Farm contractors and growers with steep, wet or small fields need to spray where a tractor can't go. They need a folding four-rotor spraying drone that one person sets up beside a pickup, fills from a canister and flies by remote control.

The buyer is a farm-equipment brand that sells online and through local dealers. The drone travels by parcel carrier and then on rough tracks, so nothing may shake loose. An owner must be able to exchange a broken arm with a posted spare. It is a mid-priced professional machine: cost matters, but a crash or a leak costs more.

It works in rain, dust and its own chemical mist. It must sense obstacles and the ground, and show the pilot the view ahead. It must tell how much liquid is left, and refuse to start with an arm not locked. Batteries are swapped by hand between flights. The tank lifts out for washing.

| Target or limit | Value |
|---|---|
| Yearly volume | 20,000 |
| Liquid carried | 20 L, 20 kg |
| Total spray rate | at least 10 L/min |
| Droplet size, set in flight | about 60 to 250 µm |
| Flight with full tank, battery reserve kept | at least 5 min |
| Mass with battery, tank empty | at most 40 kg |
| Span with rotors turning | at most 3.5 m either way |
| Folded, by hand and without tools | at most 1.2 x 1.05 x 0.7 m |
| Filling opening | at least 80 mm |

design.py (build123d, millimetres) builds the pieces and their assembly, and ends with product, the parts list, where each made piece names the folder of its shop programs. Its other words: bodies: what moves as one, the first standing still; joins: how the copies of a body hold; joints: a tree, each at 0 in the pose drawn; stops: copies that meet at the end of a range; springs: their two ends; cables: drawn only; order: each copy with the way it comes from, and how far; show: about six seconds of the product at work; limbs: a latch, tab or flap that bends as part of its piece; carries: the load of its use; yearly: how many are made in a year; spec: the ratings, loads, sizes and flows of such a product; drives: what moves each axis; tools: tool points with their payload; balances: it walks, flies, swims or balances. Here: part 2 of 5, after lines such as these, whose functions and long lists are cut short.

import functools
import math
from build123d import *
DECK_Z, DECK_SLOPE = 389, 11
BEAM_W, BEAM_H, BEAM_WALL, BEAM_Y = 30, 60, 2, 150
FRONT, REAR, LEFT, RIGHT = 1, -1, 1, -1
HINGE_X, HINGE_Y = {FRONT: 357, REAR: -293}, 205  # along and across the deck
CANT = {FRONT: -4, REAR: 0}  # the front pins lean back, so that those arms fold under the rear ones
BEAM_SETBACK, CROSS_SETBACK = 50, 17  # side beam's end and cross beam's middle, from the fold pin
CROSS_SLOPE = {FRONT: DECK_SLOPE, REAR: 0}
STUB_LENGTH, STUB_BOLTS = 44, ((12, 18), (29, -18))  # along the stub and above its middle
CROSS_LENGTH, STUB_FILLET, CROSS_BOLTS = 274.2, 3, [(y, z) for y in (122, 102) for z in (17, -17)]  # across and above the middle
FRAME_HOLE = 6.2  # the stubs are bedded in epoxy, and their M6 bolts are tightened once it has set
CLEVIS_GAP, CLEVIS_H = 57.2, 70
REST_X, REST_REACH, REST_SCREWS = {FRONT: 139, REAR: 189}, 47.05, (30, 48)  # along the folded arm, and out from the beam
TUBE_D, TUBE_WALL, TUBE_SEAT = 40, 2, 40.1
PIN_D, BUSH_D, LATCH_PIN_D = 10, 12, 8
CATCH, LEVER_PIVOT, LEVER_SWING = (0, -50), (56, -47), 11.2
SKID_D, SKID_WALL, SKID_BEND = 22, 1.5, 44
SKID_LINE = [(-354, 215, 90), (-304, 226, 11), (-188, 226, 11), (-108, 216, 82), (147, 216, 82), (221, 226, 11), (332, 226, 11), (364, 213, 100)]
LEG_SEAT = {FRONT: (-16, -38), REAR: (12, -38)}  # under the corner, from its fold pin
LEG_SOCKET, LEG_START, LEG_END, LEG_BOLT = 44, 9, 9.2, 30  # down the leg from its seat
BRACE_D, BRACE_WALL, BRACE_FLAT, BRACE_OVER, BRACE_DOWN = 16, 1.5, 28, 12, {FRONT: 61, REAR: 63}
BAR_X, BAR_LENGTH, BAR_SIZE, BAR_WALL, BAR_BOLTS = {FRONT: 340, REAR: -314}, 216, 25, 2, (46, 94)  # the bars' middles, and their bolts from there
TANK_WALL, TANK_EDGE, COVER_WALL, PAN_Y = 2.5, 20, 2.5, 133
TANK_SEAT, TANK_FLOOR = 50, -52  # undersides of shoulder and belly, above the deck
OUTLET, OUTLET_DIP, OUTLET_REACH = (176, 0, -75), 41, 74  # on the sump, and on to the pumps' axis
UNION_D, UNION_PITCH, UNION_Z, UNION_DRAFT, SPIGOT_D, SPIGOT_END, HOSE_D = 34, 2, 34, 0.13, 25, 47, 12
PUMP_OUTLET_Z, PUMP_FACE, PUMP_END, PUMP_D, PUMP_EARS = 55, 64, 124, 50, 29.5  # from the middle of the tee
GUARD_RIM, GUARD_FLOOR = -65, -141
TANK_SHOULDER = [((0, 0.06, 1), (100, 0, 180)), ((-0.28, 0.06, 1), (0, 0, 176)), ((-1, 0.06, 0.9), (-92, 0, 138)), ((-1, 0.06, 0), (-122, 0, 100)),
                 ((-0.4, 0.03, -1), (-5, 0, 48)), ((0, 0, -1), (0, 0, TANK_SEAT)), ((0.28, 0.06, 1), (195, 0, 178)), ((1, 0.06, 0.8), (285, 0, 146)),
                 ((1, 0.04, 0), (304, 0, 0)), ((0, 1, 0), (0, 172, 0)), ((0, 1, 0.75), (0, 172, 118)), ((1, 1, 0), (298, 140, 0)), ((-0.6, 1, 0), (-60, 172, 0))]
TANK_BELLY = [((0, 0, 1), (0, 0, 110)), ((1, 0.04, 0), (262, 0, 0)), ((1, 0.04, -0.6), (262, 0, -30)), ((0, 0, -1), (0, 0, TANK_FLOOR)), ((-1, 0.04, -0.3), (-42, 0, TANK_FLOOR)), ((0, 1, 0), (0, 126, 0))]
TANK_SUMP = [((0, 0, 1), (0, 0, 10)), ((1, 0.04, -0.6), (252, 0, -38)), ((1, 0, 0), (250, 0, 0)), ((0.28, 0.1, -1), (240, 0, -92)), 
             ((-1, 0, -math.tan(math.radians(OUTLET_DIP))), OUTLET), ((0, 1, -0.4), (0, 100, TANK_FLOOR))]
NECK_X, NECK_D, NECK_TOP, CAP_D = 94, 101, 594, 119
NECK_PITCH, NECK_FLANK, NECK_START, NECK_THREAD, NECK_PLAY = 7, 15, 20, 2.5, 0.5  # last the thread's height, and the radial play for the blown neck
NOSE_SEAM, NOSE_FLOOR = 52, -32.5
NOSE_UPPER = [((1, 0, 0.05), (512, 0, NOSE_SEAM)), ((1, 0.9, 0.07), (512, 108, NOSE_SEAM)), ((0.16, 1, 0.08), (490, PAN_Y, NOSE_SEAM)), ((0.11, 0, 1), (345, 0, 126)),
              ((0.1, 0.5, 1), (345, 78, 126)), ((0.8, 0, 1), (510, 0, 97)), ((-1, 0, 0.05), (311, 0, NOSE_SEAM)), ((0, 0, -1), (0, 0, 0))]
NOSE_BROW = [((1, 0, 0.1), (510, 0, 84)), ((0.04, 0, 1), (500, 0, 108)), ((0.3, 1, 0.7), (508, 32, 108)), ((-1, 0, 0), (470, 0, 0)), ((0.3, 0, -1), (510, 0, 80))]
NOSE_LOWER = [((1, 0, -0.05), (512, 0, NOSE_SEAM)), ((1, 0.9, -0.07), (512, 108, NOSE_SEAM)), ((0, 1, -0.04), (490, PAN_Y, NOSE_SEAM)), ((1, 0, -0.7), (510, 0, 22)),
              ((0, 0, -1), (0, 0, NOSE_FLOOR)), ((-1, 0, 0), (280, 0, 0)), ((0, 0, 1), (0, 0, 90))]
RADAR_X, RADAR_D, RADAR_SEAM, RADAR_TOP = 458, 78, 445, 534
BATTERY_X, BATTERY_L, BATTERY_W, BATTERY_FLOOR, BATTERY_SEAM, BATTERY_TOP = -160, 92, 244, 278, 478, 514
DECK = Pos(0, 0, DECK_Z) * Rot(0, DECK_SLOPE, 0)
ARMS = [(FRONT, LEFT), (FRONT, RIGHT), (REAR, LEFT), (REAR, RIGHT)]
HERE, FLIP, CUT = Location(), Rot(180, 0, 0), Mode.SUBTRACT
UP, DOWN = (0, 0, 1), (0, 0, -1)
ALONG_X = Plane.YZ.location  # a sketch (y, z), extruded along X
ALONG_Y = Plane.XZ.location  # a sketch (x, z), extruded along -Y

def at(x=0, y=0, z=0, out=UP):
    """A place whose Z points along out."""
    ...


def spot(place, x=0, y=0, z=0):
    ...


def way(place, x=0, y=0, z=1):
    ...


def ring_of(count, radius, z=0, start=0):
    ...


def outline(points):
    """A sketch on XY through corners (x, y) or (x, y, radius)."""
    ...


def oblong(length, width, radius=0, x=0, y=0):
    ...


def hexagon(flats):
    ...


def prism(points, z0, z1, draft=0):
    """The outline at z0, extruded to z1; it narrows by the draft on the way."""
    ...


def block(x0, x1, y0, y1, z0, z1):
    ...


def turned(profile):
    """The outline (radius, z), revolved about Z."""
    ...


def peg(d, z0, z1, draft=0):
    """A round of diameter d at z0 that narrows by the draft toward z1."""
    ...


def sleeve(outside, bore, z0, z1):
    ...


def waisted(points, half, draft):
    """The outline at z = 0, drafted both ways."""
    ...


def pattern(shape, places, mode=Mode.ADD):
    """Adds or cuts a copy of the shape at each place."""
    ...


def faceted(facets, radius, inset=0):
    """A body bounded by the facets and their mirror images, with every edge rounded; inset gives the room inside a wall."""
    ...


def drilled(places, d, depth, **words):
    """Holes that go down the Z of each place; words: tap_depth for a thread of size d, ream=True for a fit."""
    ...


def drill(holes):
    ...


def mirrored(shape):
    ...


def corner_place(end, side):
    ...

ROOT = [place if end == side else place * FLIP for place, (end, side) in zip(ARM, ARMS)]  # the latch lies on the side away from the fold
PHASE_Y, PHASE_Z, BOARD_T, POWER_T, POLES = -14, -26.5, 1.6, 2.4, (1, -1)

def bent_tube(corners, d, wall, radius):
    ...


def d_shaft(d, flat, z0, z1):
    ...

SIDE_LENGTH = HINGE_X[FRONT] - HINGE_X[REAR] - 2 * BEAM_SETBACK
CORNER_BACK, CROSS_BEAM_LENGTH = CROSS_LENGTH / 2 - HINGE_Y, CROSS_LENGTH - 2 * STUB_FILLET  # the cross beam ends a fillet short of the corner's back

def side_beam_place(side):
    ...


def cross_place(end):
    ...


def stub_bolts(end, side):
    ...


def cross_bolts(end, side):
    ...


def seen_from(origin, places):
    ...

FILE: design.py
def leg_place(end, side):
    """At the leg's seat, Z up the leg, Y level with the corner's underside."""
    corner, (x, y, z) = corner_place(end, side), SKID_LINE[-1 if end == FRONT else 0]
    seat = spot(corner, LEG_SEAT[end][0], side * LEG_SEAT[end][1], -CLEVIS_H / 2)
    up = seat - Vector(x, side * y, z)
    return Plane(seat, x_dir=up.cross(way(corner)).cross(up), z_dir=up).location


def leg_flange(end):
    """The corner's underside, seen from the leg."""
    return Rot(0, way(leg_place(end, LEFT)).get_angle(way(corner_place(end, LEFT))), 0)


def socket_screws(end, depth):
    return [leg_flange(end) * at(0, y, -depth, DOWN) for y in (-23, 23)]


def stub_place(end):
    """The side beam's end in the left corner: X into the beam, Z outward from the corner's back."""
    return Rot(0, DECK_SLOPE - CANT[end], 0) * Plane((-end * BEAM_SETBACK, CORNER_BACK, 0), x_dir=(-end, 0, 0), z_dir=(0, 1, 0)).location


def cross_stub_place(end):
    """On the left corner's back: Z into the cross beam."""
    return Rot(0, CROSS_SLOPE[end] - CANT[end], 0) * Pos(-end * CROSS_SETBACK, CORNER_BACK, 0) * ALONG_Y


def corner_outline(end):
    plan = [(-64, CORNER_BACK), (16, CORNER_BACK), (55.97, -37), (56, -34), (55.85, -19, 8), (12, 24, 22), (-18, 20, 16), (-48, -16, 10), (-63, -38)]
    return [(end * p[0], *p[1:]) for p in plan]


def corner_pockets(end):
    pockets = ([(-30, -62, 2), (8, -62, 2), (-10, -22, 2)], [(15, -59, 2), (34, -42, 2), (22, -20, 2), (-4, -18, 2)], [(-33, -52, 2), (-16, -17, 2), (-19, 6, 2), (-33, -12, 2)])
    return [prism([(end * x, y, r) for x, y, r in pocket], CLEVIS_H / 2, CLEVIS_H / 2 - 2, 10) for pocket in pockets]


COLLAR_CORE, STUB_WAY = (-4.5, 23.5), 14.5  # a cored hole, and the height of the leads' way through the stub
WAY_D, WAY_BORE = 20, 18  # that way's hole, and the bore of its sleeve: an arm's plug passes it beside the other leads
BACK_WALL, LEAD_WINDOW, GUSSET = 5, (18, 41), (36, 8)  # the cross stub's side walls run on into the clevis as gussets, so far out and from this height
CLEVIS_LAND, FOLD_ROOM = -14, -27  # the clevis is milled from its mouth to the first, and open for the folded arm to the second
COLLAR_H, HOSE_EDGE = 28.5, 4  # in a rear corner the side wall ends level with the collar, and is rounded: the hose passes between it and the folded arm


def cross_stub(width, height):
    with BuildPart() as stub:
        add([prism(oblong(width, height, 4), 0, STUB_LENGTH, 0.6), prism(oblong(width + 2 * STUB_FILLET + 0.2, height + 2 * STUB_FILLET + 0.2, 4 + STUB_FILLET), 0, -1)])
        fillet(stub.faces().filter_by(Plane.XY).sort_by(Axis.Z)[1].inner_wires()[0].edges(), STUB_FILLET)
    return stub.part


@functools.cache
def corner_casting(end):
    stub, cross = stub_place(end), cross_stub_place(end)
    inside, bolts = (BEAM_W - 2 * BEAM_WALL - 0.2, BEAM_H - 2 * BEAM_WALL - 0.2), [stub * Pos(x, end * z) * Rot(0, 0, 0 if end * z > 0 else 180) for x, z in STUB_BOLTS]
    cheek = [(CORNER_BACK + BACK_WALL, 27.3, 2), (26, 28.3)]
    gap = ALONG_X * prism([(p[0], -p[1], *p[2:]) for p in cheek] + cheek[::-1], -80, 80)
    gap &= prism([(end * x, y) for x, y in [(-80, -70), (7, -70), (33, -48), (80, -48), (80, 30), (-80, 30)]], -40, 40)
    tenon = cross_stub(*inside)
    throat = ALONG_X * prism([(-GUSSET[1], 0), (GUSSET[1], 0), (GUSSET[1], 1 - BACK_WALL), (33, -GUSSET[0]), (-33, -GUSSET[0]), (-GUSSET[1], 1 - BACK_WALL)], -20, 20)
    with BuildPart() as corner:
        add(prism(corner_outline(end), -CLEVIS_H / 2, CLEVIS_H / 2))
        add(stub * prism(oblong(200, 200, 0, -100.5), -1, 110, 0.6), mode=Mode.INTERSECT)
        add(stub * prism([(0, -32), (0, 32), (-3, 32), (-15, 20), (-15, -20), (-3, -32)], 0, COLLAR_H, 0.6))  # collar
        add([gap & stub * prism(oblong(200, 200, 0, -105), 110, 0, 0.6), gap & block(-80, 80, FOLD_ROOM, 30, -40, 40), *corner_pockets(end)], mode=CUT)
        if end == REAR:
            add(gap & stub * ALONG_Y * prism([(1, COLLAR_H), (-4.4, COLLAR_H, HOSE_EDGE), (-6, 18), (-6, 45), (1, 45)], -45, 45), mode=CUT)
        add(stub * prism(oblong(STUB_LENGTH + 2, inside[1], 1.5, STUB_LENGTH / 2 - 1), 0, inside[0], 0.6))
        add(stub * prism(oblong(STUB_LENGTH - 5, inside[1] - 9, 3, STUB_LENGTH / 2 - 1.5), inside[0], 4, 1.5), mode=CUT)
        pattern(prism([(-6.6, -6.6, 6), (6.6, -6.6, 6), (6.6, 8), (-6.6, 8)], 3, inside[0], 1.5), bolts)
        add([*(bolt * peg(5.8, inside[0], 0, 0.8) for bolt in bolts), stub * Pos(*COLLAR_CORE) * peg(5, 0, 24, 1.2)], mode=CUT)
        add(cross * tenon & block(-80, 80, -120, 0, -CLEVIS_H / 2, CLEVIS_H / 2))
        add([cross * (prism(oblong(4.6, 90, 0, x), -2, -GUSSET[0], 0.8) - throat) & block(-80, 80, -80, 0, -30, 30) for x in (-10.8, 10.8)])
        add(cross * prism(oblong(*LEAD_WINDOW, 3), STUB_LENGTH, -BACK_WALL - 2, 0.8), mode=CUT)  # the arm's leads pass through here
    return corner.part


def corner_holes(end):
    corner = corner_place(end, LEFT)
    catch = spot(corner.inverse() * ROOT[ARMS.index((end, LEFT))], *CATCH)
    return (drilled([at(z=CLEVIS_H / 2)], PIN_D, CLEVIS_H + 3, ream=True) + drilled([at(catch.X, catch.Y, CLEVIS_H / 2)], LATCH_PIN_D, CLEVIS_H + 3, ream=True)
            + drilled(seen_from(corner, stub_bolts(end, LEFT) + cross_bolts(end, LEFT)), FRAME_HOLE, BEAM_W + 1) + drilled([stub_place(end) * at(STUB_LENGTH, 0, STUB_WAY, (1, 0, 0))], WAY_D, STUB_LENGTH + 12)
            + drilled(seen_from(corner, [leg_place(end, LEFT) * place for place in socket_screws(end, 0)]), 6, 13, tap_depth=10.5))


@functools.cache
def corner_block(end):
    with BuildPart() as corner:
        add(corner_casting(end))
        add(block(-80, 80, CLEVIS_LAND, 30, -CLEVIS_GAP / 2, CLEVIS_GAP / 2), mode=CUT)
        drill(corner_holes(end))
    return corner.part


def make_front_corner_left():
    return corner_block(FRONT)


def make_front_corner_right():
    return mirrored(corner_block(FRONT))


def make_rear_corner_left():
    return corner_block(REAR)


def make_rear_corner_right():
    return mirrored(corner_block(REAR))


def rest_place(end, side):
    """On the side beam's outer face under the folded tube; Y points to the beam's middle."""
    corner = corner_place(end, side)
    return corner * Plane((-end * REST_X[end], side * (BEAM_Y + BEAM_W / 2 - HINGE_Y), 0), x_dir=(-end * side, 0, 0), z_dir=(0, side, 0)).location


CELLS = [DECK * Pos(x, y, BEAM_H / 2) for x, y in ((20, 143), (20, -143), (275, 0))]  # under the tank's three feet
CELL_SCREWS = [Pos(x, 0, 0) for x in (58, 72)]
SADDLES = [DECK * Pos(-72, side * BEAM_Y, BEAM_H / 2) for side in (LEFT, RIGHT)]
SADDLE_SCREWS = [Pos(x, 0, 0) for x in (-52, 52)]
GUIDES = [Pos(BATTERY_X, 0, 0) * turn * Pos(0, BEAM_Y - BEAM_W / 2, 0) * ALONG_Y for turn in ring_of(2, 0)]  # Y is the height, Z points inward
GUIDE_SCREWS = [Pos(x, z, 0) for x in (-24, 24) for z in (406, 434)]
COUPLER_HIGH = 17
COUPLERS, COUPLER_HALF = [DECK * Pos(-76, side * (BEAM_Y + BEAM_W / 2 + COUPLER_HIGH), -8) * Rot(-90 * side, 0, 0) for side in (LEFT, RIGHT)], 25  # X along the hose, Z away from the beam
COUPLER_SCREWS = [Pos(10, y, -COUPLER_HIGH) for y in (-15, 15)]
TANK_PLUG = Pos(220, -105, 211)
BEAM_FACE = {end: cross_place(end) * Plane((end * BEAM_W / 2, 0, 0), x_dir=(0, end, 0), z_dir=(end, 0, 0)).location for end in (FRONT, REAR)}  # toward nose and tail, Y up
TRAY_SCREWS = [(x, y) for x in (-32, 32) for y in (-18, 6)]
POWER_BOARD, POWER_BOARD_HOLES, STANDOFF = (184, 54), [(x, y) for x in (-86, 86) for y in (-21, 21)], 15
SOCKET_SEAT = cross_place(REAR) * Pos(BEAM_W / 2, 0, 0) * ALONG_X
SOCKET_SCREWS, DATA_HOLE = [Pos(x, 17, 0) for x in (-22, 22)], SOCKET_SEAT * Pos(0, 13)
ARM_LEAD_Y, TOP_HOLE_Y, BATTERY_LEAD = 66, {FRONT: 38, REAR: 65}, (14, -9)  # holes for leads in the cross beams
TAIL_PLUGS = {"trunk": (-18, 16), "battery": (-5.3, 16), "radar": (5.3, 16), "bus": (18, 16), LEFT: (-85, 0), RIGHT: (85, 0)}  # on the power board
TAIL_SCREW_Y, NOSE_SCREW_Y = 86, 76


def floor_screws(end):
    return [cross_place(end) * at(0, y, -BEAM_H / 2, DOWN) for y in (-84, 84, -58, 58)]


def side_beam_nuts(side):
    k = (LEFT, RIGHT).index(side)
    rests = [rest_place(end, side) * Pos(0, y) for end in (FRONT, REAR) for y in REST_SCREWS]
    return rests + [parts[k] * p for parts, screws in ((CELLS, CELL_SCREWS), (SADDLES, SADDLE_SCREWS), (GUIDES, GUIDE_SCREWS), (COUPLERS, COUPLER_SCREWS)) for p in screws]


def on_beam(end, y):
    return [cross_place(end) * Pos(0, side * y, BEAM_H / 2) for side in (RIGHT, LEFT)]


RIVET_NUT_HOLE, RIVET_NUT_HEAD, RIVET_NUT_THREAD = 6, (7, 0.5), (3.5, 8)  # M4 blind rivet nut, its reduced head sunk flush
CROSS_BEAM_NUTS = {FRONT: floor_screws(FRONT) + [BEAM_FACE[FRONT] * Pos(*p) for p in TRAY_SCREWS] + [CELLS[2] * p for p in CELL_SCREWS] + on_beam(FRONT, NOSE_SCREW_Y),
                   REAR: floor_screws(REAR) + [BEAM_FACE[REAR] * Pos(*p) for p in POWER_BOARD_HOLES] + [SOCKET_SEAT * p for p in SOCKET_SCREWS] + on_beam(REAR, TAIL_SCREW_Y)}
FACE_GROMMET, TOP_GROMMET, NOSE_GROMMET = (30, 24, 37), (20, 16, 23), (20, 9, 25, COVER_WALL)  # hole, bore, flange, panel
FACE_GROMMETS, TOP_GROMMETS = [BEAM_FACE[FRONT] * Pos(side * ARM_LEAD_Y, 0) for side in (LEFT, RIGHT)], on_beam(REAR, TOP_HOLE_Y[FRONT]) + on_beam(REAR, TOP_HOLE_Y[REAR])
BATTERY_GROMMETS = [BEAM_FACE[REAR] * Pos(pole * BATTERY_LEAD[0], BATTERY_LEAD[1]) for pole in POLES]


def beam_holes(beam, bolts, nuts):
    nuts = seen_from(beam, nuts)
    return drilled(seen_from(beam, bolts), FRAME_HOLE, BEAM_W + 2) + drilled(nuts, RIVET_NUT_HOLE, 5) + drilled(nuts, *RIVET_NUT_HEAD)


def side_beam_holes():
    return beam_holes(side_beam_place(LEFT), stub_bolts(FRONT, LEFT) + stub_bolts(REAR, LEFT), side_beam_nuts(LEFT))


def cross_beam_holes(end):
    beam = cross_place(end)
    holes = beam_holes(beam, cross_bolts(end, LEFT) + cross_bolts(end, RIGHT), CROSS_BEAM_NUTS[end])
    if end == FRONT:
        return holes + drilled(seen_from(beam, FACE_GROMMETS), FACE_GROMMET[0], 5)
    return holes + drilled(seen_from(beam, TOP_GROMMETS), TOP_GROMMET[0], 8) + drilled(seen_from(beam, BATTERY_GROMMETS), TOP_GROMMET[0], BEAM_W + 2) + drilled(seen_from(beam, [DATA_HOLE]), 13, 6)


def box_beam(length, along, holes):
    with BuildPart() as beam:
        with BuildSketch(along):
            Rectangle(BEAM_W, BEAM_H)
            Rectangle(BEAM_W - 2 * BEAM_WALL, BEAM_H - 2 * BEAM_WALL, mode=CUT)
        extrude(amount=length / 2, both=True)
        drill(holes)
    return beam.part


def make_side_beam_left():
    return box_beam(SIDE_LENGTH, Plane.YZ, side_beam_holes())


def make_side_beam_right():
    return mirrored(make_side_beam_left())


def make_front_beam():
    return box_beam(CROSS_BEAM_LENGTH, Plane.XZ, cross_beam_holes(FRONT))


def make_rear_beam():
    return box_beam(CROSS_BEAM_LENGTH, Plane.XZ, cross_beam_holes(REAR))


REST_HALF, REST_FOOT, REST_BARB, REST_FLEX = 15, 4, 2, 5  # the jaws bend by so many degrees
JAW_Y, JAW_ROOT, JAW_TOP = (17.7, 22.6), 31, 64
REST_HOLES = drilled([Pos(0, y, REST_FOOT) for y in REST_SCREWS], 4.5, REST_FOOT + 2)


@functools.cache
def arm_rest_moulding():
    """A cradle between two jaws, into which the folded tube snaps."""
    tube, mouth, (slot, back) = Pos(0, REST_REACH), TUBE_D / 2 - REST_BARB, JAW_Y
    inner, barb = TUBE_D / 2 + 0.2, REST_REACH + 10
    jaw = [(back, JAW_TOP, 0.6), (mouth + 3, JAW_TOP, 0.6), (mouth, barb + 1.5, 2), (mouth, barb, 2), (inner, barb - 4.5, 8), (inner, JAW_ROOT, 1.2), (slot, JAW_ROOT, 1.2), (slot, 35)]
    hollow = [(1.2, 3.5, 2), (19.5, 3.5, 2), (19.5, 28, 2), (13, 28, 2), (8, 25, 15), (1.2, 24, 2)]
    with BuildPart() as rest:
        add(ALONG_X * waisted([(-back, 0), (56, 0), (56, REST_FOOT, 1), (back, REST_FOOT, 1.2), *jaw, *((-p[0], *p[1:]) for p in jaw[::-1])], REST_HALF, 0.6))
        for face in (-REST_HALF, REST_HALF):
            add([ALONG_X * prism(window, face, 0, 0.6) for window in (hollow, [(-y, z, r) for y, z, r in hollow])], mode=CUT)
            add(ALONG_X * tube * peg(TUBE_D, 0, face, -0.6), mode=CUT)
    return rest.part


def make_arm_rest():
    with BuildPart() as rest:
        add(arm_rest_moulding())
        drill(REST_HOLES)
    return rest.part


SADDLE_FACETS = [((0, 0, -1), (0, 0, -20)), ((0.4, 0, 1), (0, 0, 42)), ((0, 0, 1), (0, 0, 52)), ((1, 0, 0.05), (45, 0, 0)), ((-1, 0, 0.05), (-45, 0, 0)), ((0, 1, 0.035), (0, 14, 0))]


def make_tank_saddle():
    """Leads the tank's sloping rear onto its load cells, and stands clear of it once it is down."""
    with BuildPart() as saddle:
        add([faceted(SADDLE_FACETS, 5), prism(oblong(118, 30, 6), 0, 3, 2)])
        add(faceted(SADDLE_FACETS, 5, COVER_WALL), mode=CUT)
        split(bisect_by=Plane.XY)
        drill(drilled([place * Pos(0, 0, 3) for place in SADDLE_SCREWS], 4.5, 3))
    return saddle.part


# ======== Landing gear

LEG_BOLT_PLACE = at(15.5, 0, -LEG_BOLT, (1, 0, 0))


def leg_socket_holes(end):
    return drilled(socket_screws(end, 6), 6.6, 9) + drilled([LEG_BOLT_PLACE], 5.2, 34)


@functools.cache
def leg_socket_casting(end):
    with BuildPart() as socket:
        add(prism([(-10, -32, 8), (10, -32, 8), (22, 0, 20), (10, 32, 8), (-10, 32, 8), (-22, 0, 20)], 10, -18, 2) & leg_flange(end) * block(-40, 40, -40, 40, -6, 0))
        add([peg(30.5, 10, -LEG_SOCKET, 1), prism(oblong(31.7, 12, 1.5), 10, -LEG_SOCKET + 4, 0.6)])  # barrel, and flats for the bolt
        add(leg_flange(end) * block(-40, 40, -40, 40, 0, 30), mode=CUT)
        add([peg(SKID_D + 0.85, -LEG_SOCKET, -LEG_START, 0.6), peg(SKID_D - 3, -LEG_START, 10, 1.5)], mode=CUT)
    return socket.part


def leg_socket(end):
    with BuildPart() as socket:
        add(leg_socket_casting(end))
        drill(leg_socket_holes(end))
    return socket.part


def make_front_leg_socket():
    return leg_socket(FRONT)


def make_rear_leg_socket():
    return leg_socket(REAR)


def bar_place(end, side):
    """On the ground against the skid's outer side; Y points outward."""
    return Pos(BAR_X[end], side * (SKID_LINE[1][1] + SKID_D / 2), 0) * Rot(0, 0, 90 - 90 * side)


def bar_bolts(end, side):
    return [bar_place(end, side) * at(-end * side * x, BAR_WALL, SKID_D / 2, (0, 1, 0)) for x in BAR_BOLTS]


def make_skid_bar():
    """An angle that keeps the frame from tipping as its arms fold; drilled alike at both ends, so that it fits at every corner."""
    flange = [(-BAR_LENGTH / 2, 0), (BAR_LENGTH / 2, 0), (BAR_LENGTH / 2, BAR_SIZE, 8), (-BAR_LENGTH / 2, BAR_SIZE, 8)]
    with BuildPart() as bar:
        add([prism(flange, 0, BAR_WALL), ALONG_Y * prism(flange, -BAR_WALL, 0)])
        drill(drilled([at(way_x * x, BAR_WALL, SKID_D / 2, (0, 1, 0)) for way_x in (1, -1) for x in BAR_BOLTS], 5.5, BAR_WALL))
    return bar.part


def brace_span(end):
    return spot(leg_place(end, LEFT), z=-BRACE_DOWN[end]).Y


def brace_place(end):
    """X along the brace, Z square to both legs, on their rear side: the rear brace lies behind the ground radar, and above its window."""
    leg = leg_place(end, LEFT)
    aft, middle = way(leg).cross(Vector(0, 1, 0)).normalized(), spot(leg, z=-BRACE_DOWN[end])
    return Plane(Vector(middle.X, 0, middle.Z) + aft * (SKID_D / 2 + BRACE_WALL), x_dir=(0, 1, 0), z_dir=aft).location


def brace_bolt(end, side):
    return brace_place(end) * Pos(side * brace_span(end), 0, BRACE_WALL)


SKID_CORNERS = [spot(leg_place(REAR, LEFT), z=-LEG_END), *(Vector(p) for p in SKID_LINE), spot(leg_place(FRONT, LEFT), z=-LEG_END)]
SKID_HOLES = drilled([place for end in (FRONT, REAR) for place in (leg_place(end, LEFT) * LEG_BOLT_PLACE * Pos(0, 0, -4.5), brace_bolt(end, LEFT) * Pos(0, 0, -3))], 5.2, SKID_D + 2)
SKID_HOLES += drilled([place * Pos(0, 0, -BAR_WALL) for end in (FRONT, REAR) for place in bar_bolts(end, LEFT)], 5.2, SKID_D + 2)


@functools.cache
def make_skid_left():
    with BuildPart() as skid:
        add(bent_tube(SKID_CORNERS, SKID_D, SKID_WALL, SKID_BEND))
        drill(SKID_HOLES)
    return skid.part


def make_skid_right():
    return mirrored(make_skid_left())


def brace(end):
    tip = brace_span(end) + BRACE_OVER
    flat, round_end, width = tip - BRACE_FLAT, tip - BRACE_FLAT - 1.2 * BRACE_D, math.pi * (BRACE_D - BRACE_WALL) / 2 + BRACE_WALL
    with BuildPart() as tube:
        with BuildSketch(Plane.YZ.offset(round_end)):
            Circle(BRACE_D / 2)
        with BuildSketch(Plane.YZ.offset(flat)) as pressed:
            SlotOverall(width, 2 * BRACE_WALL)
        loft()
        extrude(pressed.sketch, BRACE_FLAT)
        add(ALONG_X * sleeve(BRACE_D, BRACE_D - 2 * BRACE_WALL, 0, round_end))
        with BuildSketch(Plane.YZ.offset(round_end)):
            Circle(BRACE_D / 2 - BRACE_WALL)
        with BuildSketch(Plane.YZ.offset(flat)):
            SlotOverall(width - 2 * BRACE_WALL, 0.1)
        loft(mode=CUT)
        drill(drilled([Pos(brace_span(end), 0, BRACE_WALL)], 5.5, 4))
        mirror(about=Plane.YZ)
    return tube.part


def make_front_brace():
    return brace(FRONT)


def make_rear_brace():
    return brace(REAR)


# ======== Tank, 20 L, and its pumps

OUTLET_PLACE = DECK * Pos(*OUTLET) * Rot(0, -90 - OUTLET_DIP, 0)  # Z points out of the sump
PUMP_CENTRE = spot(DECK.inverse() * OUTLET_PLACE, z=OUTLET_REACH)
TEE = DECK * Pos(PUMP_CENTRE) * Rot(0, -OUTLET_DIP, 0)
TEE_PORTS = [at(out=(0, 1, 0)), at(out=(0, -1, 0)), at(out=(1, 0, 0))]
PUMPS, PUMP_HEADS = ([DECK * Plane(PUMP_CENTRE, x_dir=x, z_dir=(0, side, 0)).location for side in (LEFT, RIGHT)] for x in (UP, (-1, 0, 1)))  # X up to the foot; X along the outlet
PUMP_FOOT, FOOT_T = GUARD_RIM - PUMP_CENTRE.Z, 2.5
FOOT_SCREWS = [at(PUMP_FOOT, y, 97, (1, 0, 0)) for y in (-30, 30)]
GUARD_SCREWS = [(x, y) for x in (-14, 72) for y in (-97, 97)]
LEVEL_SCREW = (122, 52)
LEVEL = DECK * Pos(*LEVEL_SCREW, GUARD_RIM) * Rot(0, 0, 90)
NECK = Pos(NECK_X, 0, NECK_TOP)
NOSE_Z = UNION_Z + 0.6  # the nose stands clear of the collar's ring, so that the collar drives the spigot onto its shoulder
UNION_NOSE = [(UNION_D / 2 - 1.4, NOSE_Z), (UNION_D / 2 - 1.3, UNION_Z + 2), (UNION_D / 2 - 0.11, UNION_Z + 2.6), (UNION_D / 2, 48)]  # pilot and thread
TANK_HOLES = drilled([OUTLET_PLACE], 24, 6)


@functools.cache
def tank_body(wall=0, more=0):
    """The outside, or the room within a wall; more lengthens the neck."""
    r = NECK_D / 2 - wall
    neck = turned([(0, -70), (r + 34, -70), (r, -25 - wall / 3, 14 + wall), (r, wall + more), (0, wall + more)])  # it flares into the shoulder
    lobes = [*(DECK * faceted(facets, TANK_EDGE, wall) for facets in (TANK_SHOULDER, TANK_BELLY, TANK_SUMP)), NECK * neck]
    body = lobes[0] + lobes[1:]
    return body.fillet(4 + wall, new_edges(*lobes, combined=body))


def neck_thread(root, crest, flat, z, turns):
    """Trapezoidal thread between two radii, rising from z; flat is its width at the crest."""
    foot = root + math.copysign(0.5, root - crest)
    half = flat / 2 + abs(foot - crest) * math.tan(math.radians(NECK_FLANK))
    section = Plane.XZ * outline([(foot, z - half), (crest, z - flat / 2), (crest, z + flat / 2), (foot, z + half)])
    return Rot(0, 0, NECK_START) * Solid.sweep(section, Wire([Edge.make_helix(NECK_PITCH, turns * NECK_PITCH, root, (0, 0, z))]), is_frenet=True)


def tank_outside(more=0):
    return tank_body(0, more) + NECK * neck_thread(NECK_D / 2, NECK_D / 2 + NECK_THREAD, 2.2, -13.2, 1.5)


def make_tank():
    with BuildPart() as tank:
        add(tank_outside())
        add(tank_body(TANK_WALL), mode=CUT)
        drill(TANK_HOLES)
    return tank.part


CAP_SKIRT, CAP_ROOF = -18.5, 5  # over the neck's rim: the strainer's flange between two gaskets, each squeezed from 2.5 to 2
CAP_BORE, CAP_RELIEF, CAP_RELIEF_D, CAP_GROOVE, CAP_GROOVE_Z = NECK_D / 2 + NECK_PLAY, (-5.5, 2.5), 108, 3.5, -23  # its thread is cut, as no core here unscrews


@functools.cache
def tank_cap_moulding():
    outside = CAP_BORE + NECK_THREAD + 2.6
    with BuildPart() as cap:
        add(turned([(0, CAP_ROOF), (CAP_BORE - 0.4, CAP_ROOF), (CAP_BORE - 0.15, CAP_SKIRT), (outside + 0.3, CAP_SKIRT), (outside, CAP_ROOF + 3, 3), (0, CAP_ROOF + 3)]))
        pattern(prism(oblong(5, 3, 1.2, CAP_D / 2 - 2.5), CAP_SKIRT, CAP_ROOF - 0.5, 1), ring_of(16, 0))  # grip
        drill(drilled([at(z=CAP_ROOF + 3)], 3, 3) + drilled(ring_of(5, 4.2, CAP_ROOF + 3), 2, 3))  # the vent valve's stem, and the air that it lets in
    return cap.part


def make_tank_cap():
    with BuildPart() as cap:
        add(tank_cap_moulding())
        add(turned([(0, CAP_SKIRT), (CAP_BORE, CAP_SKIRT), (CAP_BORE, CAP_RELIEF[0]), *((CAP_RELIEF_D / 2, z) for z in CAP_RELIEF), (0, CAP_RELIEF[1])]), mode=CUT)
        for k in range(3):
            add(Rot(0, 0, 180) * neck_thread(CAP_BORE, CAP_BORE + NECK_THREAD, CAP_GROOVE, CAP_GROOVE_Z + k * NECK_PITCH, 1), mode=CUT)
    return cap.part


def make_vent_valve():
    with BuildPart() as valve:
        add(turned([(0, 1.5), (7, 2.4), (7, 3), (1.5, 3), (1.5, 6), (2, 6), (1, 7.5), (0, 7.5)]))
    return valve.part


def make_fill_strainer():
    with BuildPart() as strainer:
        add(turned([(0, -60), (41, -60), (46.8, -6), (46.8, 2), (50.3, 2), (50.3, 3), (45.6, 3), (45.6, -6), (40, -59), (0, -59)]))
        pattern(block(46, 47.4, -2, 2, -1.8, -0.6), ring_of(8, 0))  # pips that centre it and keep its gasket
        pattern(peg(12, -61, -58), ring_of(10, 30) + ring_of(4, 13), CUT)  # windows of mesh
    return strainer.part


def make_sump_strainer():
    with BuildPart() as strainer:
        add(turned([(0, 22), (9, 22), (10, 1), (12.4, 1), (12.4, 0), (9, 0), (8, 21), (0, 21)]))
        pattern(block(6, 12, -3.5, 3.5, 4, 19), ring_of(6, 0), CUT)  # windows of mesh
    return strainer.part


CELL_SEAT, CELL_PIN = 6, 12  # the tank drops in over the cells' tapered pins; a clip locks each foot to its pin, so that the cells still weigh it
CLIP_WIRE, CLIP_Z, FOOT_HOLE, CELL_HOLE = 2.5, 6, 3, 4.5  # the wire's height over the seat, and its cross holes: the wide one leaves the foot its play
CLIP_GRIP, CLIP_EYE, CLIP_BEND, CLIP_TIP, CLIP_LIP, CLIP_CHAMFER = 11, 5.5, 5, 14, 3, 0.5  # radii of the wire's middle, and its two ends
CLIP_SLANT, CLIP_WRAP, CLIP_FREE = 7, 30, 3  # degrees; the eye is bent further than it sits, so that the bow presses on the foot
CELL_BEVEL = 5  # room for the clip's bow as it springs over the foot
FOOT_SOLE = BEAM_H / 2 + CELL_SEAT - TANK_SEAT
FOOT_HOLES = [at(z=FOOT_SOLE + CLIP_Z, out=(0, side, 0)) for side in (LEFT, RIGHT)]
TANK_CLIPS = [cell * Plane((0, 0, CELL_SEAT + CLIP_Z), x_dir=(0, -side, 0), z_dir=(0, 0, side)).location for cell, side in zip(CELLS, (LEFT, RIGHT, LEFT))]


def make_tank_foot():
    """Hot-plate welded to the tank, in a jig that holds its cross hole square to the side beams."""
    sole, r = FOOT_SOLE, FOOT_HOLE / 2
    with BuildPart() as foot:
        add(turned([(0, 0), (10, 0), (9.6, sole), (6.5, sole), (5.4, sole + 1.5), (5.2, -1.6), (0, -1.6)]))
        pattern(turned([(0, 4), (r, 4), (r, 9), (r + 1, 10), (0, 10)]), FOOT_HOLES, CUT)  # with a lead-in for the clip
    return foot.part


def clip_runs():
    """The clip's tip, and from there each straight (length) and bend (radius, degrees to the left)."""
    slant, wrap, leg = math.radians(CLIP_SLANT), math.radians(CLIP_WRAP), (FOOT_HOLE - CLIP_WIRE) / 2
    back = (leg + CLIP_EYE + (CLIP_EYE + CLIP_BEND) * math.cos(slant) - (CLIP_GRIP + CLIP_BEND) * math.cos(wrap)) / math.sin(slant)
    eye = (CLIP_GRIP + CLIP_BEND) * math.sin(wrap) + (CLIP_EYE + CLIP_BEND) * math.sin(slant) + back * math.cos(slant)
    return (CLIP_TIP, leg, 0), [(CLIP_TIP + eye, 0), (CLIP_EYE, -180 - CLIP_SLANT), (back, 0), (CLIP_BEND, CLIP_SLANT + CLIP_WRAP),
                                (CLIP_GRIP, -2 * CLIP_WRAP), (CLIP_BEND, 2 * CLIP_WRAP), (CLIP_LIP, 0)]


def make_tank_clip():
    """An R-clip about the foot's axis: its straight leg passes foot and pin, and its bow snaps over the foot. A stock one would reach into the tank's belly."""
    tip, runs = clip_runs()
    with BuildPart() as clip:
        with BuildLine() as wire:
            end, ahead = Vector(tip), Vector(-1, 0, 0)
            for size, turn in runs:
                run = JernArc(end, ahead, size, turn) if turn else Line(end, end + ahead * size)
                end, ahead = run @ 1, run % 1
        with BuildSketch(Plane(tip, z_dir=(-1, 0, 0))):
            Circle(CLIP_WIRE / 2)
        sweep(path=wire.line)
        chamfer(clip.faces().filter_by(GeomType.PLANE).edges(), CLIP_CHAMFER)
    return clip.part


def make_tank_boss():
    with BuildPart() as boss:
        add([peg(16, 0, -2, 2), peg(9.5, -2, GUARD_RIM - TANK_FLOOR, 1)])
        add(peg(3.3, GUARD_RIM - TANK_FLOOR, -1.5, 0.6), mode=CUT)
    return boss.part

def make_tank_outlet():
    """Z runs from the middle of the tee to the sump."""
    r, bore = UNION_D / 2, SPIGOT_D / 2 + 0.05
    with BuildPart() as outlet:
        add(turned([(bore + 0.6, NOSE_Z), *UNION_NOSE, (r + 0.3, OUTLET_REACH - 3), (22.9, OUTLET_REACH - 3), (23, OUTLET_REACH), (13.6, OUTLET_REACH),
                    (13.2, SPIGOT_END + 4.5), (10.4, SPIGOT_END + 3.5), (10.4, SPIGOT_END + 1), (bore, SPIGOT_END + 1), (bore + UNION_DRAFT, NOSE_Z + 1)]))
    return outlet.part


SEAL_Z, TEE_BORES = 39.5, (18.4, 18.4, 16.6)


def make_sump_tee():
    r = SPIGOT_D / 2
    port = turned([(0, 0), (r, 0), (r, UNION_Z - 1.3), (11.95, UNION_Z - 1.3), (11.95, UNION_Z), (r, UNION_Z), (r, SEAL_Z - 1.4), (11, SEAL_Z - 1.3), (11, SEAL_Z + 1.3),
                   (r - 0.2, SEAL_Z + 1.4), (r - 0.2, SPIGOT_END - 0.6), (r - 0.6, SPIGOT_END), (0, SPIGOT_END)])  # grooves to DIN 471 25 x 1.2 for a snap ring, and an O-ring 22 x 2
    with BuildPart() as tee:
        pattern(port, TEE_PORTS[:2])
        add(TEE_PORTS[2] * (port - sleeve(30, SPIGOT_D - 1, 0, 16)))
        add([place * peg(bore, SPIGOT_END, 0, 0.6) for place, bore in zip(TEE_PORTS, TEE_BORES)], mode=CUT)
    return tee.part


COLLAR_MOUTH = 43  # from here on the collar is counterbored, a pitch short of where the male thread ends


def union_collar_moulding():
    return make_union_collar(0.54 * UNION_PITCH)


def make_union_collar(stock=0):
    bore = UNION_D / 2 - stock
    with BuildPart() as collar:
        add(turned([(SPIGOT_D / 2 + 0.2, UNION_Z - 4), (UNION_D / 2 + 2.7, UNION_Z - 4, 1), (UNION_D / 2 + 3, 46), (UNION_D / 2 + 0.3, 46), (UNION_D / 2 + 0.2, COLLAR_MOUTH),
                    (bore + 0.04, COLLAR_MOUTH), (bore - 0.04, UNION_Z + 2), (UNION_D / 2 - 1.15, UNION_Z + 1.9), (UNION_D / 2 - 1.2, UNION_Z - 1.2), (SPIGOT_D / 2 + 0.2, UNION_Z - 1.2)]))
        pattern(prism(oblong(3.4, 3.4, 1, UNION_D / 2 + 3), 46, UNION_Z - 2.5, 1), ring_of(14, 0))
    return collar.part


def pump_ears(z0, z1, draft):
    return [place * prism(oblong(12, 8.4, 4, PUMP_EARS - 1.8), z0, z1, draft) for place in ring_of(4, 0)]


PUMP_OUTLET, HOSE_THREAD = at(0, 0, PUMP_OUTLET_Z, (1, 0, 0)), 16


def make_pump_head():
    r, bore = PUMP_D / 2, SPIGOT_D / 2 + 0.05
    with BuildPart() as head:
        add(turned([(0, NOSE_Z), *UNION_NOSE, (r - 0.2, 48, 2), (r, PUMP_OUTLET_Z), (r - 0.15, PUMP_FACE), (0, PUMP_FACE)]))
        pattern(peg(6.6, PUMP_OUTLET_Z, PUMP_FACE, 1) + prism(oblong(6, 2.6, 0, -4), PUMP_OUTLET_Z, PUMP_FACE, 1), ring_of(4, PUMP_EARS, start=45))
        add(PUMP_OUTLET * turned([(0, 20), (6, 20), (6, 26), (HOSE_THREAD / 2, 27), (HOSE_THREAD / 2, 35), (4, 35.5), (4, 41), (4.5, 41.5), (3.9, 45), (0, 45)]))
        add(turned([(0, NOSE_Z), (bore + 0.6, NOSE_Z), (bore + UNION_DRAFT, NOSE_Z + 1), (bore, SPIGOT_END), (9.3, SPIGOT_END), (9, 50), (9, 51), (20.8, 51, 1.5), (21, PUMP_FACE - 1.6), (23.6, PUMP_FACE - 1.6), (23.6, PUMP_FACE), (0, PUMP_FACE)]), mode=CUT)
        add(PUMP_OUTLET * peg(6.2, 45, 18, 0.6), mode=CUT)
        pattern(peg(2.4, PUMP_FACE, PUMP_OUTLET_Z, 0.6), ring_of(4, PUMP_EARS, start=45), CUT)
    return head.part


THRUST_D, THRUST_Z, THRUST_T, THRUST_FLAT, BUSH_START = 10, 58.4, 1.5, 4.2, 51.6  # carbon runs on alumina, and the liquid flushes both


def make_pump_spindle():
    with BuildPart() as spindle:
        add(turned([(0, 50.5), (1.2, 50.5), (1.5, 50.8), (1.5, 61.5), (1.2, 61.5), (1.2, 63), (1.5, 63), (1.5, 64), (0, 64)]))
    return spindle.part


def make_thrust_ring():
    with BuildPart() as ring:
        add(d_shaft(THRUST_D, THRUST_FLAT, THRUST_Z, THRUST_Z + THRUST_T))
        add(peg(3.1, THRUST_Z, THRUST_Z + THRUST_T), mode=CUT)
    return ring.part


def make_impeller_bush():
    face = THRUST_Z - 0.1
    with BuildPart() as bush:
        add([peg(6, BUSH_START, face), d_shaft(THRUST_D, THRUST_FLAT + 0.3, face - THRUST_T, face)])
        add(peg(3.1, BUSH_START, face), mode=CUT)
    return bush.part


def make_pump_wall():
    """Shuts the wet side; the magnets pull through it. It is moulded round the spindle's groove."""
    spindle = make_pump_spindle()
    with BuildPart() as wall:
        add([peg(PUMP_D, PUMP_FACE, PUMP_FACE + 2), *pump_ears(PUMP_FACE, PUMP_FACE + 2, 0)])
        add([sleeve(41.7, 37.7, PUMP_FACE - 2.8, PUMP_FACE), peg(THRUST_D + 2.6, PUMP_FACE, THRUST_Z + 0.5, 1)])
        add(d_shaft(THRUST_D + 0.2, THRUST_FLAT + 0.1, THRUST_Z, THRUST_Z + THRUST_T), mode=CUT)  # keeps the thrust ring from turning
        drill(drilled(ring_of(4, PUMP_EARS, PUMP_FACE + 2), 3.2, 2))
        add(spindle, mode=CUT)
    return wall.part


MAGNET = (30, 16, 5)  # outside, bore, height
MAGNET_SEAT = MAGNET[0] / 2 + 0.05  # with room for epoxy


def make_impeller():
    """Moulded round its magnet and its bush, on which it shrinks. The vanes trail when it turns clockwise about Z."""
    bush = make_impeller_bush()
    with BuildPart() as impeller:
        add(turned([(2, BUSH_START), (4.4, BUSH_START), (5, 54.5), (6, 56), (19, 56), (19, 58), (17, 58), (16.8, 63), (MAGNET[0] / 2, 63), (MAGNET[0] / 2, 58), (2, 58)]))
        pattern(prism([(8, -0.8), (13, 1.2, 10), (17, 7), (15.7, 7.9), (12, 2.6, 8), (7.4, 0.7)], 56, BUSH_START, 1), ring_of(6, 0))
        add(bush, mode=CUT)
        drill(drilled(ring_of(3, 7, 58, 30), 1.6, 2))  # liquid returns to the eye through these, past the thrust faces
    return impeller.part


HUB_SCREW_Z, PUMP_SHAFT_END = 69.6, 71.8


def make_magnet_hub():
    """A flat turns it; a screw in the shaft's end holds it against the magnets' pull."""
    with BuildPart() as hub:
        add(turned([(1.65, HUB_SCREW_Z), (4.4, HUB_SCREW_Z), (4.5, 72.1), (MAGNET_SEAT, 72.1), (MAGNET_SEAT + 0.06, 67.3), (16.8, 67.3), (17, 74.5), (5.4, 74.5), (5.2, 79.6), (1.55, 79.6)]))
        add(d_shaft(5.1, 2.05, PUMP_SHAFT_END, 80), mode=CUT)
    return hub.part


HOUSING_Z = PUMP_FACE + 2
HOUSING_PARTING = [(-100, 0), (100, 0), (100, 90), (PUMP_FOOT - 4, 90), (35, HOUSING_Z), (-100, HOUSING_Z)]  # the foot's webs slant out to its plate
HOUSING_HOLES = drilled(FOOT_SCREWS, 4.5, FOOT_T + 2)


@functools.cache
def pump_housing_casting():
    """Its fins cool the motor, which is screwed to its end wall; its foot carries the pump on the tank."""
    r, z = PUMP_D / 2, HOUSING_Z
    with BuildPart() as housing:
        add([prism(oblong(PUMP_FOOT - 21, 2.8, 0, (PUMP_FOOT + 19) / 2, y), z, 104, 0.8) for y in (-10, 10)])
        add(ALONG_Y * prism(HOUSING_PARTING, -50, 50), mode=CUT)
        add(prism(oblong(FOOT_T, 71, 0.8, PUMP_FOOT - FOOT_T / 2), 90, 104, 0.6))
        add([turned([(0, z), (r, z), (r - 1, PUMP_END, 4), (0, PUMP_END)]), *pump_ears(z, z + 3, 1)])
        pattern(prism(oblong(8, 2.6, 0, r + 1), z, PUMP_END - 5, 0.7), [Rot(0, 0, side * angle) for side in (LEFT, RIGHT) for angle in (60, 120, 135, 150, 165)])
        add(turned([(0, z), (r - 1.8, z), (r - 2.8, PUMP_END - 2.5, 1.6), (0, PUMP_END - 2.5)]), mode=CUT)
        drill(drilled(ring_of(4, PUMP_EARS, z + 3), 3.4, 3) + drilled(ring_of(2, 12.5, PUMP_END), 3.4, 3) + drilled([at(z=PUMP_END)], 8.2, 3))
    return housing.part


def make_pump_housing():
    with BuildPart() as housing:
        add(pump_housing_casting())
        drill(HOUSING_HOLES)
    return housing.part


def make_pump_motor():
    with BuildPart() as motor:
        add(turned([(4.05, 81), (18, 81, 1), (18, PUMP_END - 2.5, 1), (4, PUMP_END - 2.5), (4, PUMP_END + 1, 0.8), (0, PUMP_END + 1), (0, 116), (4.05, 116)]))
        drill(drilled(ring_of(2, 12.5, PUMP_END - 2.5), 3, 7))
    return motor.part


def make_pump_shaft():
    with BuildPart() as shaft:
        add([peg(8, 80, 115.9), d_shaft(5, 2, PUMP_SHAFT_END, 80)])
        drill(drilled([at(z=PUMP_SHAFT_END, out=DOWN)], 3, 7.5))
    return shaft.part


def hose_nut_moulding():
    return make_hose_nut(0.8)


def make_hose_nut(stock=0):
    bore = HOSE_THREAD / 2 - stock
    with BuildPart() as nut:
        add(turned([(bore + 0.06, 28), (10.4, 28), (10.1, 44, 1), (HOSE_D / 2 + 0.1, 44), (HOSE_D / 2 + 0.1, 42), (HOSE_THREAD / 2 - 0.87, 40), (HOSE_THREAD / 2 - 0.84, 37.5), (bore - 0.03, 37)]))
        pattern(prism(oblong(2.4, 2.4, 0.8, 10.4), 28, 42, 1), ring_of(8, 0))
    return nut.part


HOSE_PORT = (22, -80)  # where the hoses leave the meter and the guard
METER = DECK * Pos(HOSE_PORT[0], 0, GUARD_RIM)
METER_SCREWS, METER_PORT_Z = [(x, y) for x in (-20, 20) for y in (-30, 30)], HOSE_PORT[1] - GUARD_RIM
GUARD_FACETS = [((0, 0, 1), (0, 0, 0)), ((0, 0, -1), (0, 0, GUARD_FLOOR)), ((-1, 0, -0.75), (-42, 0, GUARD_RIM)), ((1, 0, 0), (150, 0, 0)), ((0, 1, -0.05), (0, 89, GUARD_RIM))]
GUARD_SIDE = [(-100, GUARD_RIM), (HOSE_PORT[0] - 20, GUARD_RIM), (HOSE_PORT[0] - 12, HOSE_PORT[1] - 9, 8), (HOSE_PORT[0] + 9, HOSE_PORT[1] - 9, 8), (HOSE_PORT[0] + 13, GUARD_RIM),
              (84, GUARD_RIM), (88, GUARD_FLOOR - 40), (-100, GUARD_FLOOR - 40)]


def make_pump_guard():
    with BuildPart() as guard:
        add(faceted(GUARD_FACETS, 10))
        add([prism(oblong(20, 20, 6, x, y - math.copysign(3, y)), GUARD_RIM, GUARD_RIM - COVER_WALL, 2) for x, y in GUARD_SCREWS])
        add(faceted(GUARD_FACETS, 10, COVER_WALL), mode=CUT)
        add(ALONG_Y * prism(GUARD_SIDE, -120, 120), mode=Mode.INTERSECT)
        drill(drilled([Pos(*p, GUARD_RIM) for p in GUARD_SCREWS], 4.5, COVER_WALL))
    return guard.part


def make_flow_meter():
    with BuildPart() as meter:
        add([prism(oblong(30, 132, 5), 0, -42), *(prism(oblong(52, 12, 5, 0, y), 0, -COVER_WALL) for _, y in METER_SCREWS[:2])])
        for side in (LEFT, RIGHT):
            add([at(15, side * PUMP_OUTLET_Z, METER_PORT_Z, (1, 0, 0)) * prism(hexagon(17), 0, 8), at(0, side * 66, METER_PORT_Z, (0, side, 0)) * prism(hexagon(17), 0, 10)])
        drill(drilled(points(METER_SCREWS), 4.5, COVER_WALL))
    return meter.part


def make_hose_coupler():
    with BuildPart() as coupler:
        add([prism(oblong(14, 40, 4, 10), -COUPLER_HIGH, 3 - COUPLER_HIGH), block(4, 16, -6, 6, 3 - COUPLER_HIGH, 0), ALONG_X * peg(16, -COUPLER_HALF, COUPLER_HALF)])
        pattern(ALONG_X * prism(hexagon(19), 17, COUPLER_HALF), ring_of(2, 0))
        add(ALONG_X * peg(8, -COUPLER_HALF, COUPLER_HALF), mode=CUT)
        drill(drilled([place * Pos(0, 0, 3) for place in COUPLER_SCREWS], 4.5, 3))
    return coupler.part


def make_tank_plug():
    with BuildPart() as plug:
        add(ALONG_X * turned([(0, -16), (6, -16), (7.5, -6), (9, -6, 1), (9, 6, 1), (7.5, 6), (6, 16), (0, 16)]))
    return plug.part


def make_level_sensor():
    with BuildPart() as sensor:
        add([prism(oblong(30, 14, 4, 8), 0, -COVER_WALL), prism(oblong(18, 26, 4, 20), -COVER_WALL, TANK_FLOOR - GUARD_RIM - 0.3)])  # it senses through the tank's floor
        drill(drilled([HERE], 4.5, 3))
    return sensor.part


def make_load_cell():
    with BuildPart() as cell:
        add([block(12, 77, -7, 7, 2, 12), block(52, 77, -7, 7, 0, 2), block(0, 12, -7, 7, 2, CELL_SEAT)])
        add(turned([(0, 2), (10, 2), (10, CELL_SEAT), (4.4, CELL_SEAT), (4.4, CELL_SEAT + 6), (1.5, CELL_SEAT + CELL_PIN), (0, CELL_SEAT + CELL_PIN)]))
        add(ALONG_Y * prism(oblong(26, 6, 2.9, 32, 7), -8, 8), mode=CUT)
        add(ALONG_Y * prism([(12, 12 - CELL_BEVEL), (12 + CELL_BEVEL, 12), (12, 12)], -8, 8), mode=CUT)
        add(Pos(0, 0, CELL_SEAT + CLIP_Z) * ALONG_Y * peg(CELL_HOLE, -8, 8), mode=CUT)
        drill(drilled([place * Pos(0, 0, 12) for place in CELL_SCREWS], 4.5, 12))
    return cell.part


# ======== Nose, on the deck's axes

NOSE_SCREWS = [(x, y) for x in (378, 440) for y in (-114, 114)]
NOSE_BEAM_SCREWS = seen_from(DECK, on_beam(FRONT, NOSE_SCREW_Y))  # cover above and pan below make one box on the beam
SIGNAL_X, SIGNAL_Z, SIGNAL_BOARD = 412, -22, (84, 200)
SIGNAL_BOARD_HOLES = [(x, y) for x in (-37, 37) for y in (-95, 0, 95)]
MODULES, MODULE_SCREWS = [Pos(16, y, BOARD_T) for y in (-60, 0, 60)], [(0, -23), (0, 23)]
NOSE_PLUGS = {name: (-9, y) for name, y in {"left arm": 85, "trunk": 70, "left cell": 55, "front cell": 41, "left vision": 26, "radar": 11, "camera": -3, "right vision": -18, "right cell": -32,
                                            "tank": -46, "pumps": -60, "bus": -73, "right arm": -86}.items()}
MODULE_SEAL, HEADER_ROOM = (26, 1.5), (7, 22.5, 1)  # an O-ring round the recess that takes the board's pin header
CHIN_X, CHIN_SIZE, CHIN_DEPTH, CHIN_DRAFT = 406, (90, 96), 46, 4
CHIN_SCREWS = [(x, y) for x in (-22, 22) for y in (-54, 54)]
GIMBAL_SEAT = Pos(CHIN_SIZE[0] / 2, 0, 0) * Rot(0, CHIN_DRAFT, 0) * Pos(0, 0, -25)  # on the chin's front wall, X outward
GIMBAL_SCREWS = [at(4, y, 0, (1, 0, 0)) for y in (-32, 32)]
CHIN = DECK * Pos(CHIN_X, 0, NOSE_FLOOR)
CAMERA_DIP = 35
CAMERA = CHIN * GIMBAL_SEAT * Pos(28, 0, 0) * Rot(0, CAMERA_DIP - DECK_SLOPE - CHIN_DRAFT, 0)
TRAY_Z, TRAY_T, TRAY_BEND, TRAY_W, TRAY_HEAD, TRAY_FOOT = 346, 3, 4, 90, (462, 500, 104), -27  # head: from, to, half width
RADAR = Pos(RADAR_X, 0, TRAY_Z)
VISION, VISION_SCREWS, VISION_SIZE = [Pos(500, y, TRAY_Z) for y in (86, -86)], [(-26, 0), (-10, 0)], (29, 35)
VISION_OUTLINE = oblong(*VISION_SIZE, 4, 0, VISION_SIZE[1] / 2)
PAYLOAD_HOLE, CAMERA_HOLE, NOSE_DRAINS, DRAIN_D = (404, -104), (375, 20), [(462, y) for y in (-100, 0, 100)], 3  # the drains lie at the floor's low end
SEAL_W, SEAL_GAP, BAFFLE_T, LIP_T, LIP_H = 3, 2, 1.4, 1.1, 2.5  # a square foam strip, squeezed by a third under an inner wall; the pan's lip inside the cover's rim
CELL_LEAD_Y = (93, -93, 56)


def add_wells(places, skin, height):
    """Pockets from the outside down to a screw's seat at each place; Z points out."""
    add([place * peg(14 + height / 28, height, 0, 1) & skin for place in places])
    pattern(peg(9.6 + height / 28, height + 1, COVER_WALL, 1), places, CUT)
    drill(drilled([place * Pos(0, 0, COVER_WALL) for place in places], 4.5, COVER_WALL))


def add_posts(places, skin, height):
    """Posts for tapping screws, cored from the outside; Z points from the post's top to the outside."""
    add([place * peg(10.5 + height / 28, height, 0, 1) & skin for place in places])
    pattern(peg(6 + height / 28, height + 1, 11, 1), places, CUT)
    drill(drilled([place * Pos(0, 0, 11) for place in places], 3.3, 11))


def seam_slab(facets, radius, seam, inset, height):
    """The outline of a faceted body at its seam, extruded straight."""
    return Solid.extrude(faceted(facets, radius, inset).split(Plane.XY.offset(seam), Keep.BOTTOM).faces().sort_by(Axis.Z)[-1], (0, 0, height))


def lip(facets, radius, seam):
    return seam_slab(facets, radius, seam, COVER_WALL - LIP_T, LIP_H) - seam_slab(facets, radius, seam, COVER_WALL - 0.02, LIP_H)


def rebate(facets, radius, seam):
    return seam_slab(facets, radius, seam, COVER_WALL - LIP_T - 0.2, LIP_H + 0.2)


def beyond(end, x):
    return block(x, x + end * 250, -200, 200, 0, 600)


def lead_notch(d):
    """In the foot of an inner wall, where a lead lies on the seal."""
    return ALONG_X * prism([(-d / 2 - 0.4, 0), (d / 2 + 0.4, 0), (d / 2, SEAL_W + d, 1), (-d / 2, SEAL_W + d, 1)], -5, 5)


RADAR_HOLE_X = spot(DECK.inverse() * Pos(RADAR_X, 0, 418)).X


def vision_windows():
    return [Pos(0, place.position.Y) * ALONG_X * prism([(-19, NOSE_SEAM - 1), (19, NOSE_SEAM - 1), (18.4, 94.5, 3), (-18.4, 94.5, 3)], 495, 560) for place in VISION]


@functools.cache
def nose_body(wall=0):
    return faceted(NOSE_UPPER, 12, wall) + faceted(NOSE_BROW, 4, wall)


def make_nose_cover():
    """An inner wall stands on the front beam's seal, and shuts the bay toward the tank."""
    x, (slope, corner) = NOSE_BACK - BAFFLE_T / 2, NOSE_UPPER[3]
    half = [(PAN_Y, BEAM_H / 2), (PAN_Y + 0.5, NOSE_SEAM), (170, NOSE_SEAM), (170, 140)]
    wall = prism(oblong(BAFFLE_T, 360, 0, x), BEAM_H / 2 + SEAL_GAP, 130, -0.55) & ALONG_X * prism(half + [(-y, z) for y, z in half[::-1]], x - 5, x + 5)
    with BuildPart() as cover:
        add(nose_body())
        add(nose_body(COVER_WALL), mode=CUT)
        split(bisect_by=Plane.XY.offset(NOSE_SEAM))
        add(rebate(NOSE_UPPER, 12, NOSE_SEAM) & beyond(FRONT, NOSE_BACK + 0.6), mode=CUT)
        add(wall & faceted(NOSE_UPPER, 12, 1))
        pattern(lead_notch(3), [Pos(x, y, BEAM_H / 2) for y in CELL_LEAD_Y], CUT)
        add_wells([Pos(*p, NOSE_SEAM) for p in NOSE_SCREWS], faceted(NOSE_UPPER, 12, 1), 60)
        add_wells(NOSE_BEAM_SCREWS, faceted(NOSE_UPPER, 12, 1), 100)
        add(Pos(RADAR_HOLE_X, 0) * peg(RADAR_D + 5, 100, 140), mode=CUT)
        add([Plane(corner, x_dir=(0, 1, 0), z_dir=slope) * prism(oblong(17, 66, 3, y, -100), 0.5, -0.7, 30) for y in (-64, 64)], mode=CUT)  # sunk panels beside the radar
        add(vision_windows(), mode=CUT)
    return cover.part


def make_nose_seal():
    with BuildPart() as seal:
        add(block(NOSE_BACK - SEAL_W, NOSE_BACK, -PAN_Y, PAN_Y, BEAM_H / 2, BEAM_H / 2 + SEAL_W))
    return seal.part


def make_radar_collar():
    """A rubber edging in the cover's hole: it keeps the rain out and steadies the radar."""
    (slope, corner), hole = NOSE_UPPER[3], Pos(RADAR_HOLE_X, 0)
    roof = at(*corner, slope)
    with BuildPart() as collar:
        add(hole * peg(RADAR_D + 9, 90, 140) & roof * block(-300, 300, -300, 300, -COVER_WALL - 1, 1))
        add(hole * sleeve(RADAR_D + 12, RADAR_D + 5, 90, 140) & roof * block(-300, 300, -300, 300, -COVER_WALL, 0), mode=CUT)
        add(DECK.inverse() * RADAR * peg(RADAR_D - 1.8, 0, 120), mode=CUT)
    return collar.part


NOSE_BACK, TAIL_BACK = HINGE_X[FRONT] - CROSS_SETBACK + BEAM_W / 2, cross_place(REAR).position.X - BEAM_W / 2


def pan_room(end, back, floor, seam):
    """All that lies under the seam and beyond a cross beam."""
    return ALONG_Y * prism([(back, floor - 1), (back + end * 250, floor - 1), (back + end * 250, seam), (back + end * 0.8, seam)], -200, 200)


def make_nose_pan():
    floor = NOSE_FLOOR + COVER_WALL
    board, chin = [Pos(SIGNAL_X + x, y) for x, y in SIGNAL_BOARD_HOLES], [Pos(CHIN_X + x, y) for x, y in CHIN_SCREWS]
    with BuildPart() as pan:
        add([faceted(NOSE_LOWER, 12), seam_slab(NOSE_UPPER, 12, NOSE_SEAM, -0.5, -COVER_WALL)])  # a ledge reaches out to the cover's rim
        add(faceted(NOSE_LOWER, 12, COVER_WALL), mode=CUT)
        add(pan_room(FRONT, NOSE_BACK, NOSE_FLOOR, NOSE_SEAM), mode=Mode.INTERSECT)
        add(prism(oblong(36, 200, 5, NOSE_BACK - 10), NOSE_FLOOR, floor))  # tongue under the front beam
        add(lip(NOSE_UPPER, 12, NOSE_SEAM) & beyond(FRONT, NOSE_BACK + 1) - vision_windows())
        add_posts([at(*p, NOSE_SEAM, DOWN) for p in NOSE_SCREWS], faceted(NOSE_LOWER, 12, 1), 86)
        pattern(peg(6.6, floor, SIGNAL_Z, 1), board)
        pattern(peg(6.6, floor, floor + 5.5, 1), chin)
        drill(drilled([p * Pos(0, 0, SIGNAL_Z) for p in board], 2.3, 8.5) + drilled([p * Pos(0, 0, floor + 5.5) for p in chin], 2.3, 8))
        drill(drilled(seen_from(DECK, [p * Pos(0, 0, COVER_WALL) for p in floor_screws(FRONT)]), 4.5, COVER_WALL))
        drill(drilled([Pos(*p, floor) for p in (PAYLOAD_HOLE, CAMERA_HOLE)], NOSE_GROMMET[0], COVER_WALL) + drilled([Pos(*p, floor) for p in NOSE_DRAINS], DRAIN_D, COVER_WALL))
    return pan.part


CHIN_HOLES = drilled([GIMBAL_SEAT * p * Pos(0, 0, -4) for p in GIMBAL_SCREWS], 3.2, 5) + drilled([GIMBAL_SEAT * at(out=(1, 0, 0))], 16, 5)


@functools.cache
def chin_moulding():
    with BuildPart() as chin:
        add(prism(oblong(*CHIN_SIZE, 10), 0, -CHIN_DEPTH, CHIN_DRAFT))
        fillet(chin.edges().group_by(Axis.Z)[0], 6)
        add([prism(oblong(14, 16, 4, x, y - math.copysign(3, y)), 0, -COVER_WALL, 2) for x, y in CHIN_SCREWS])
        room = prism(oblong(CHIN_SIZE[0] - 6, CHIN_SIZE[1] - 6, 7), 0, 3 - CHIN_DEPTH, CHIN_DRAFT)
        add(room.fillet(3, room.edges().group_by(Axis.Z)[0]), mode=CUT)
        drill(drilled([Pos(*p) for p in CHIN_SCREWS], 3.2, COVER_WALL))
    return chin.part


def make_camera_chin():
    with BuildPart() as chin:
        add(chin_moulding())
        drill(CHIN_HOLES)
    return chin.part


def make_camera_servo():
    with BuildPart() as servo:
        add(ALONG_X * prism(oblong(74, 24, 5), 0, 4))
        for y0, y1 in ((-27, -16.2), (16.2, 21)):
            add(ALONG_Y * prism([(2, -12), (40, -12, 11), (40, 12, 11), (2, 12)], y0, y1))
        add(Pos(28, 0, 0) * ALONG_Y * peg(6.1, -20.1, 20.1), mode=CUT)
        drill(drilled(GIMBAL_SCREWS, 3.2, 4))
    return servo.part


def make_pilot_camera():
    with BuildPart() as camera:
        add([ALONG_X * prism(oblong(32, 30, 9), -13, 26), ALONG_X * turned([(0, 26), (14, 26), (15, 44), (12, 44), (11, 41), (0, 42)]), ALONG_Y * peg(6, -20, 20)])
    return camera.part
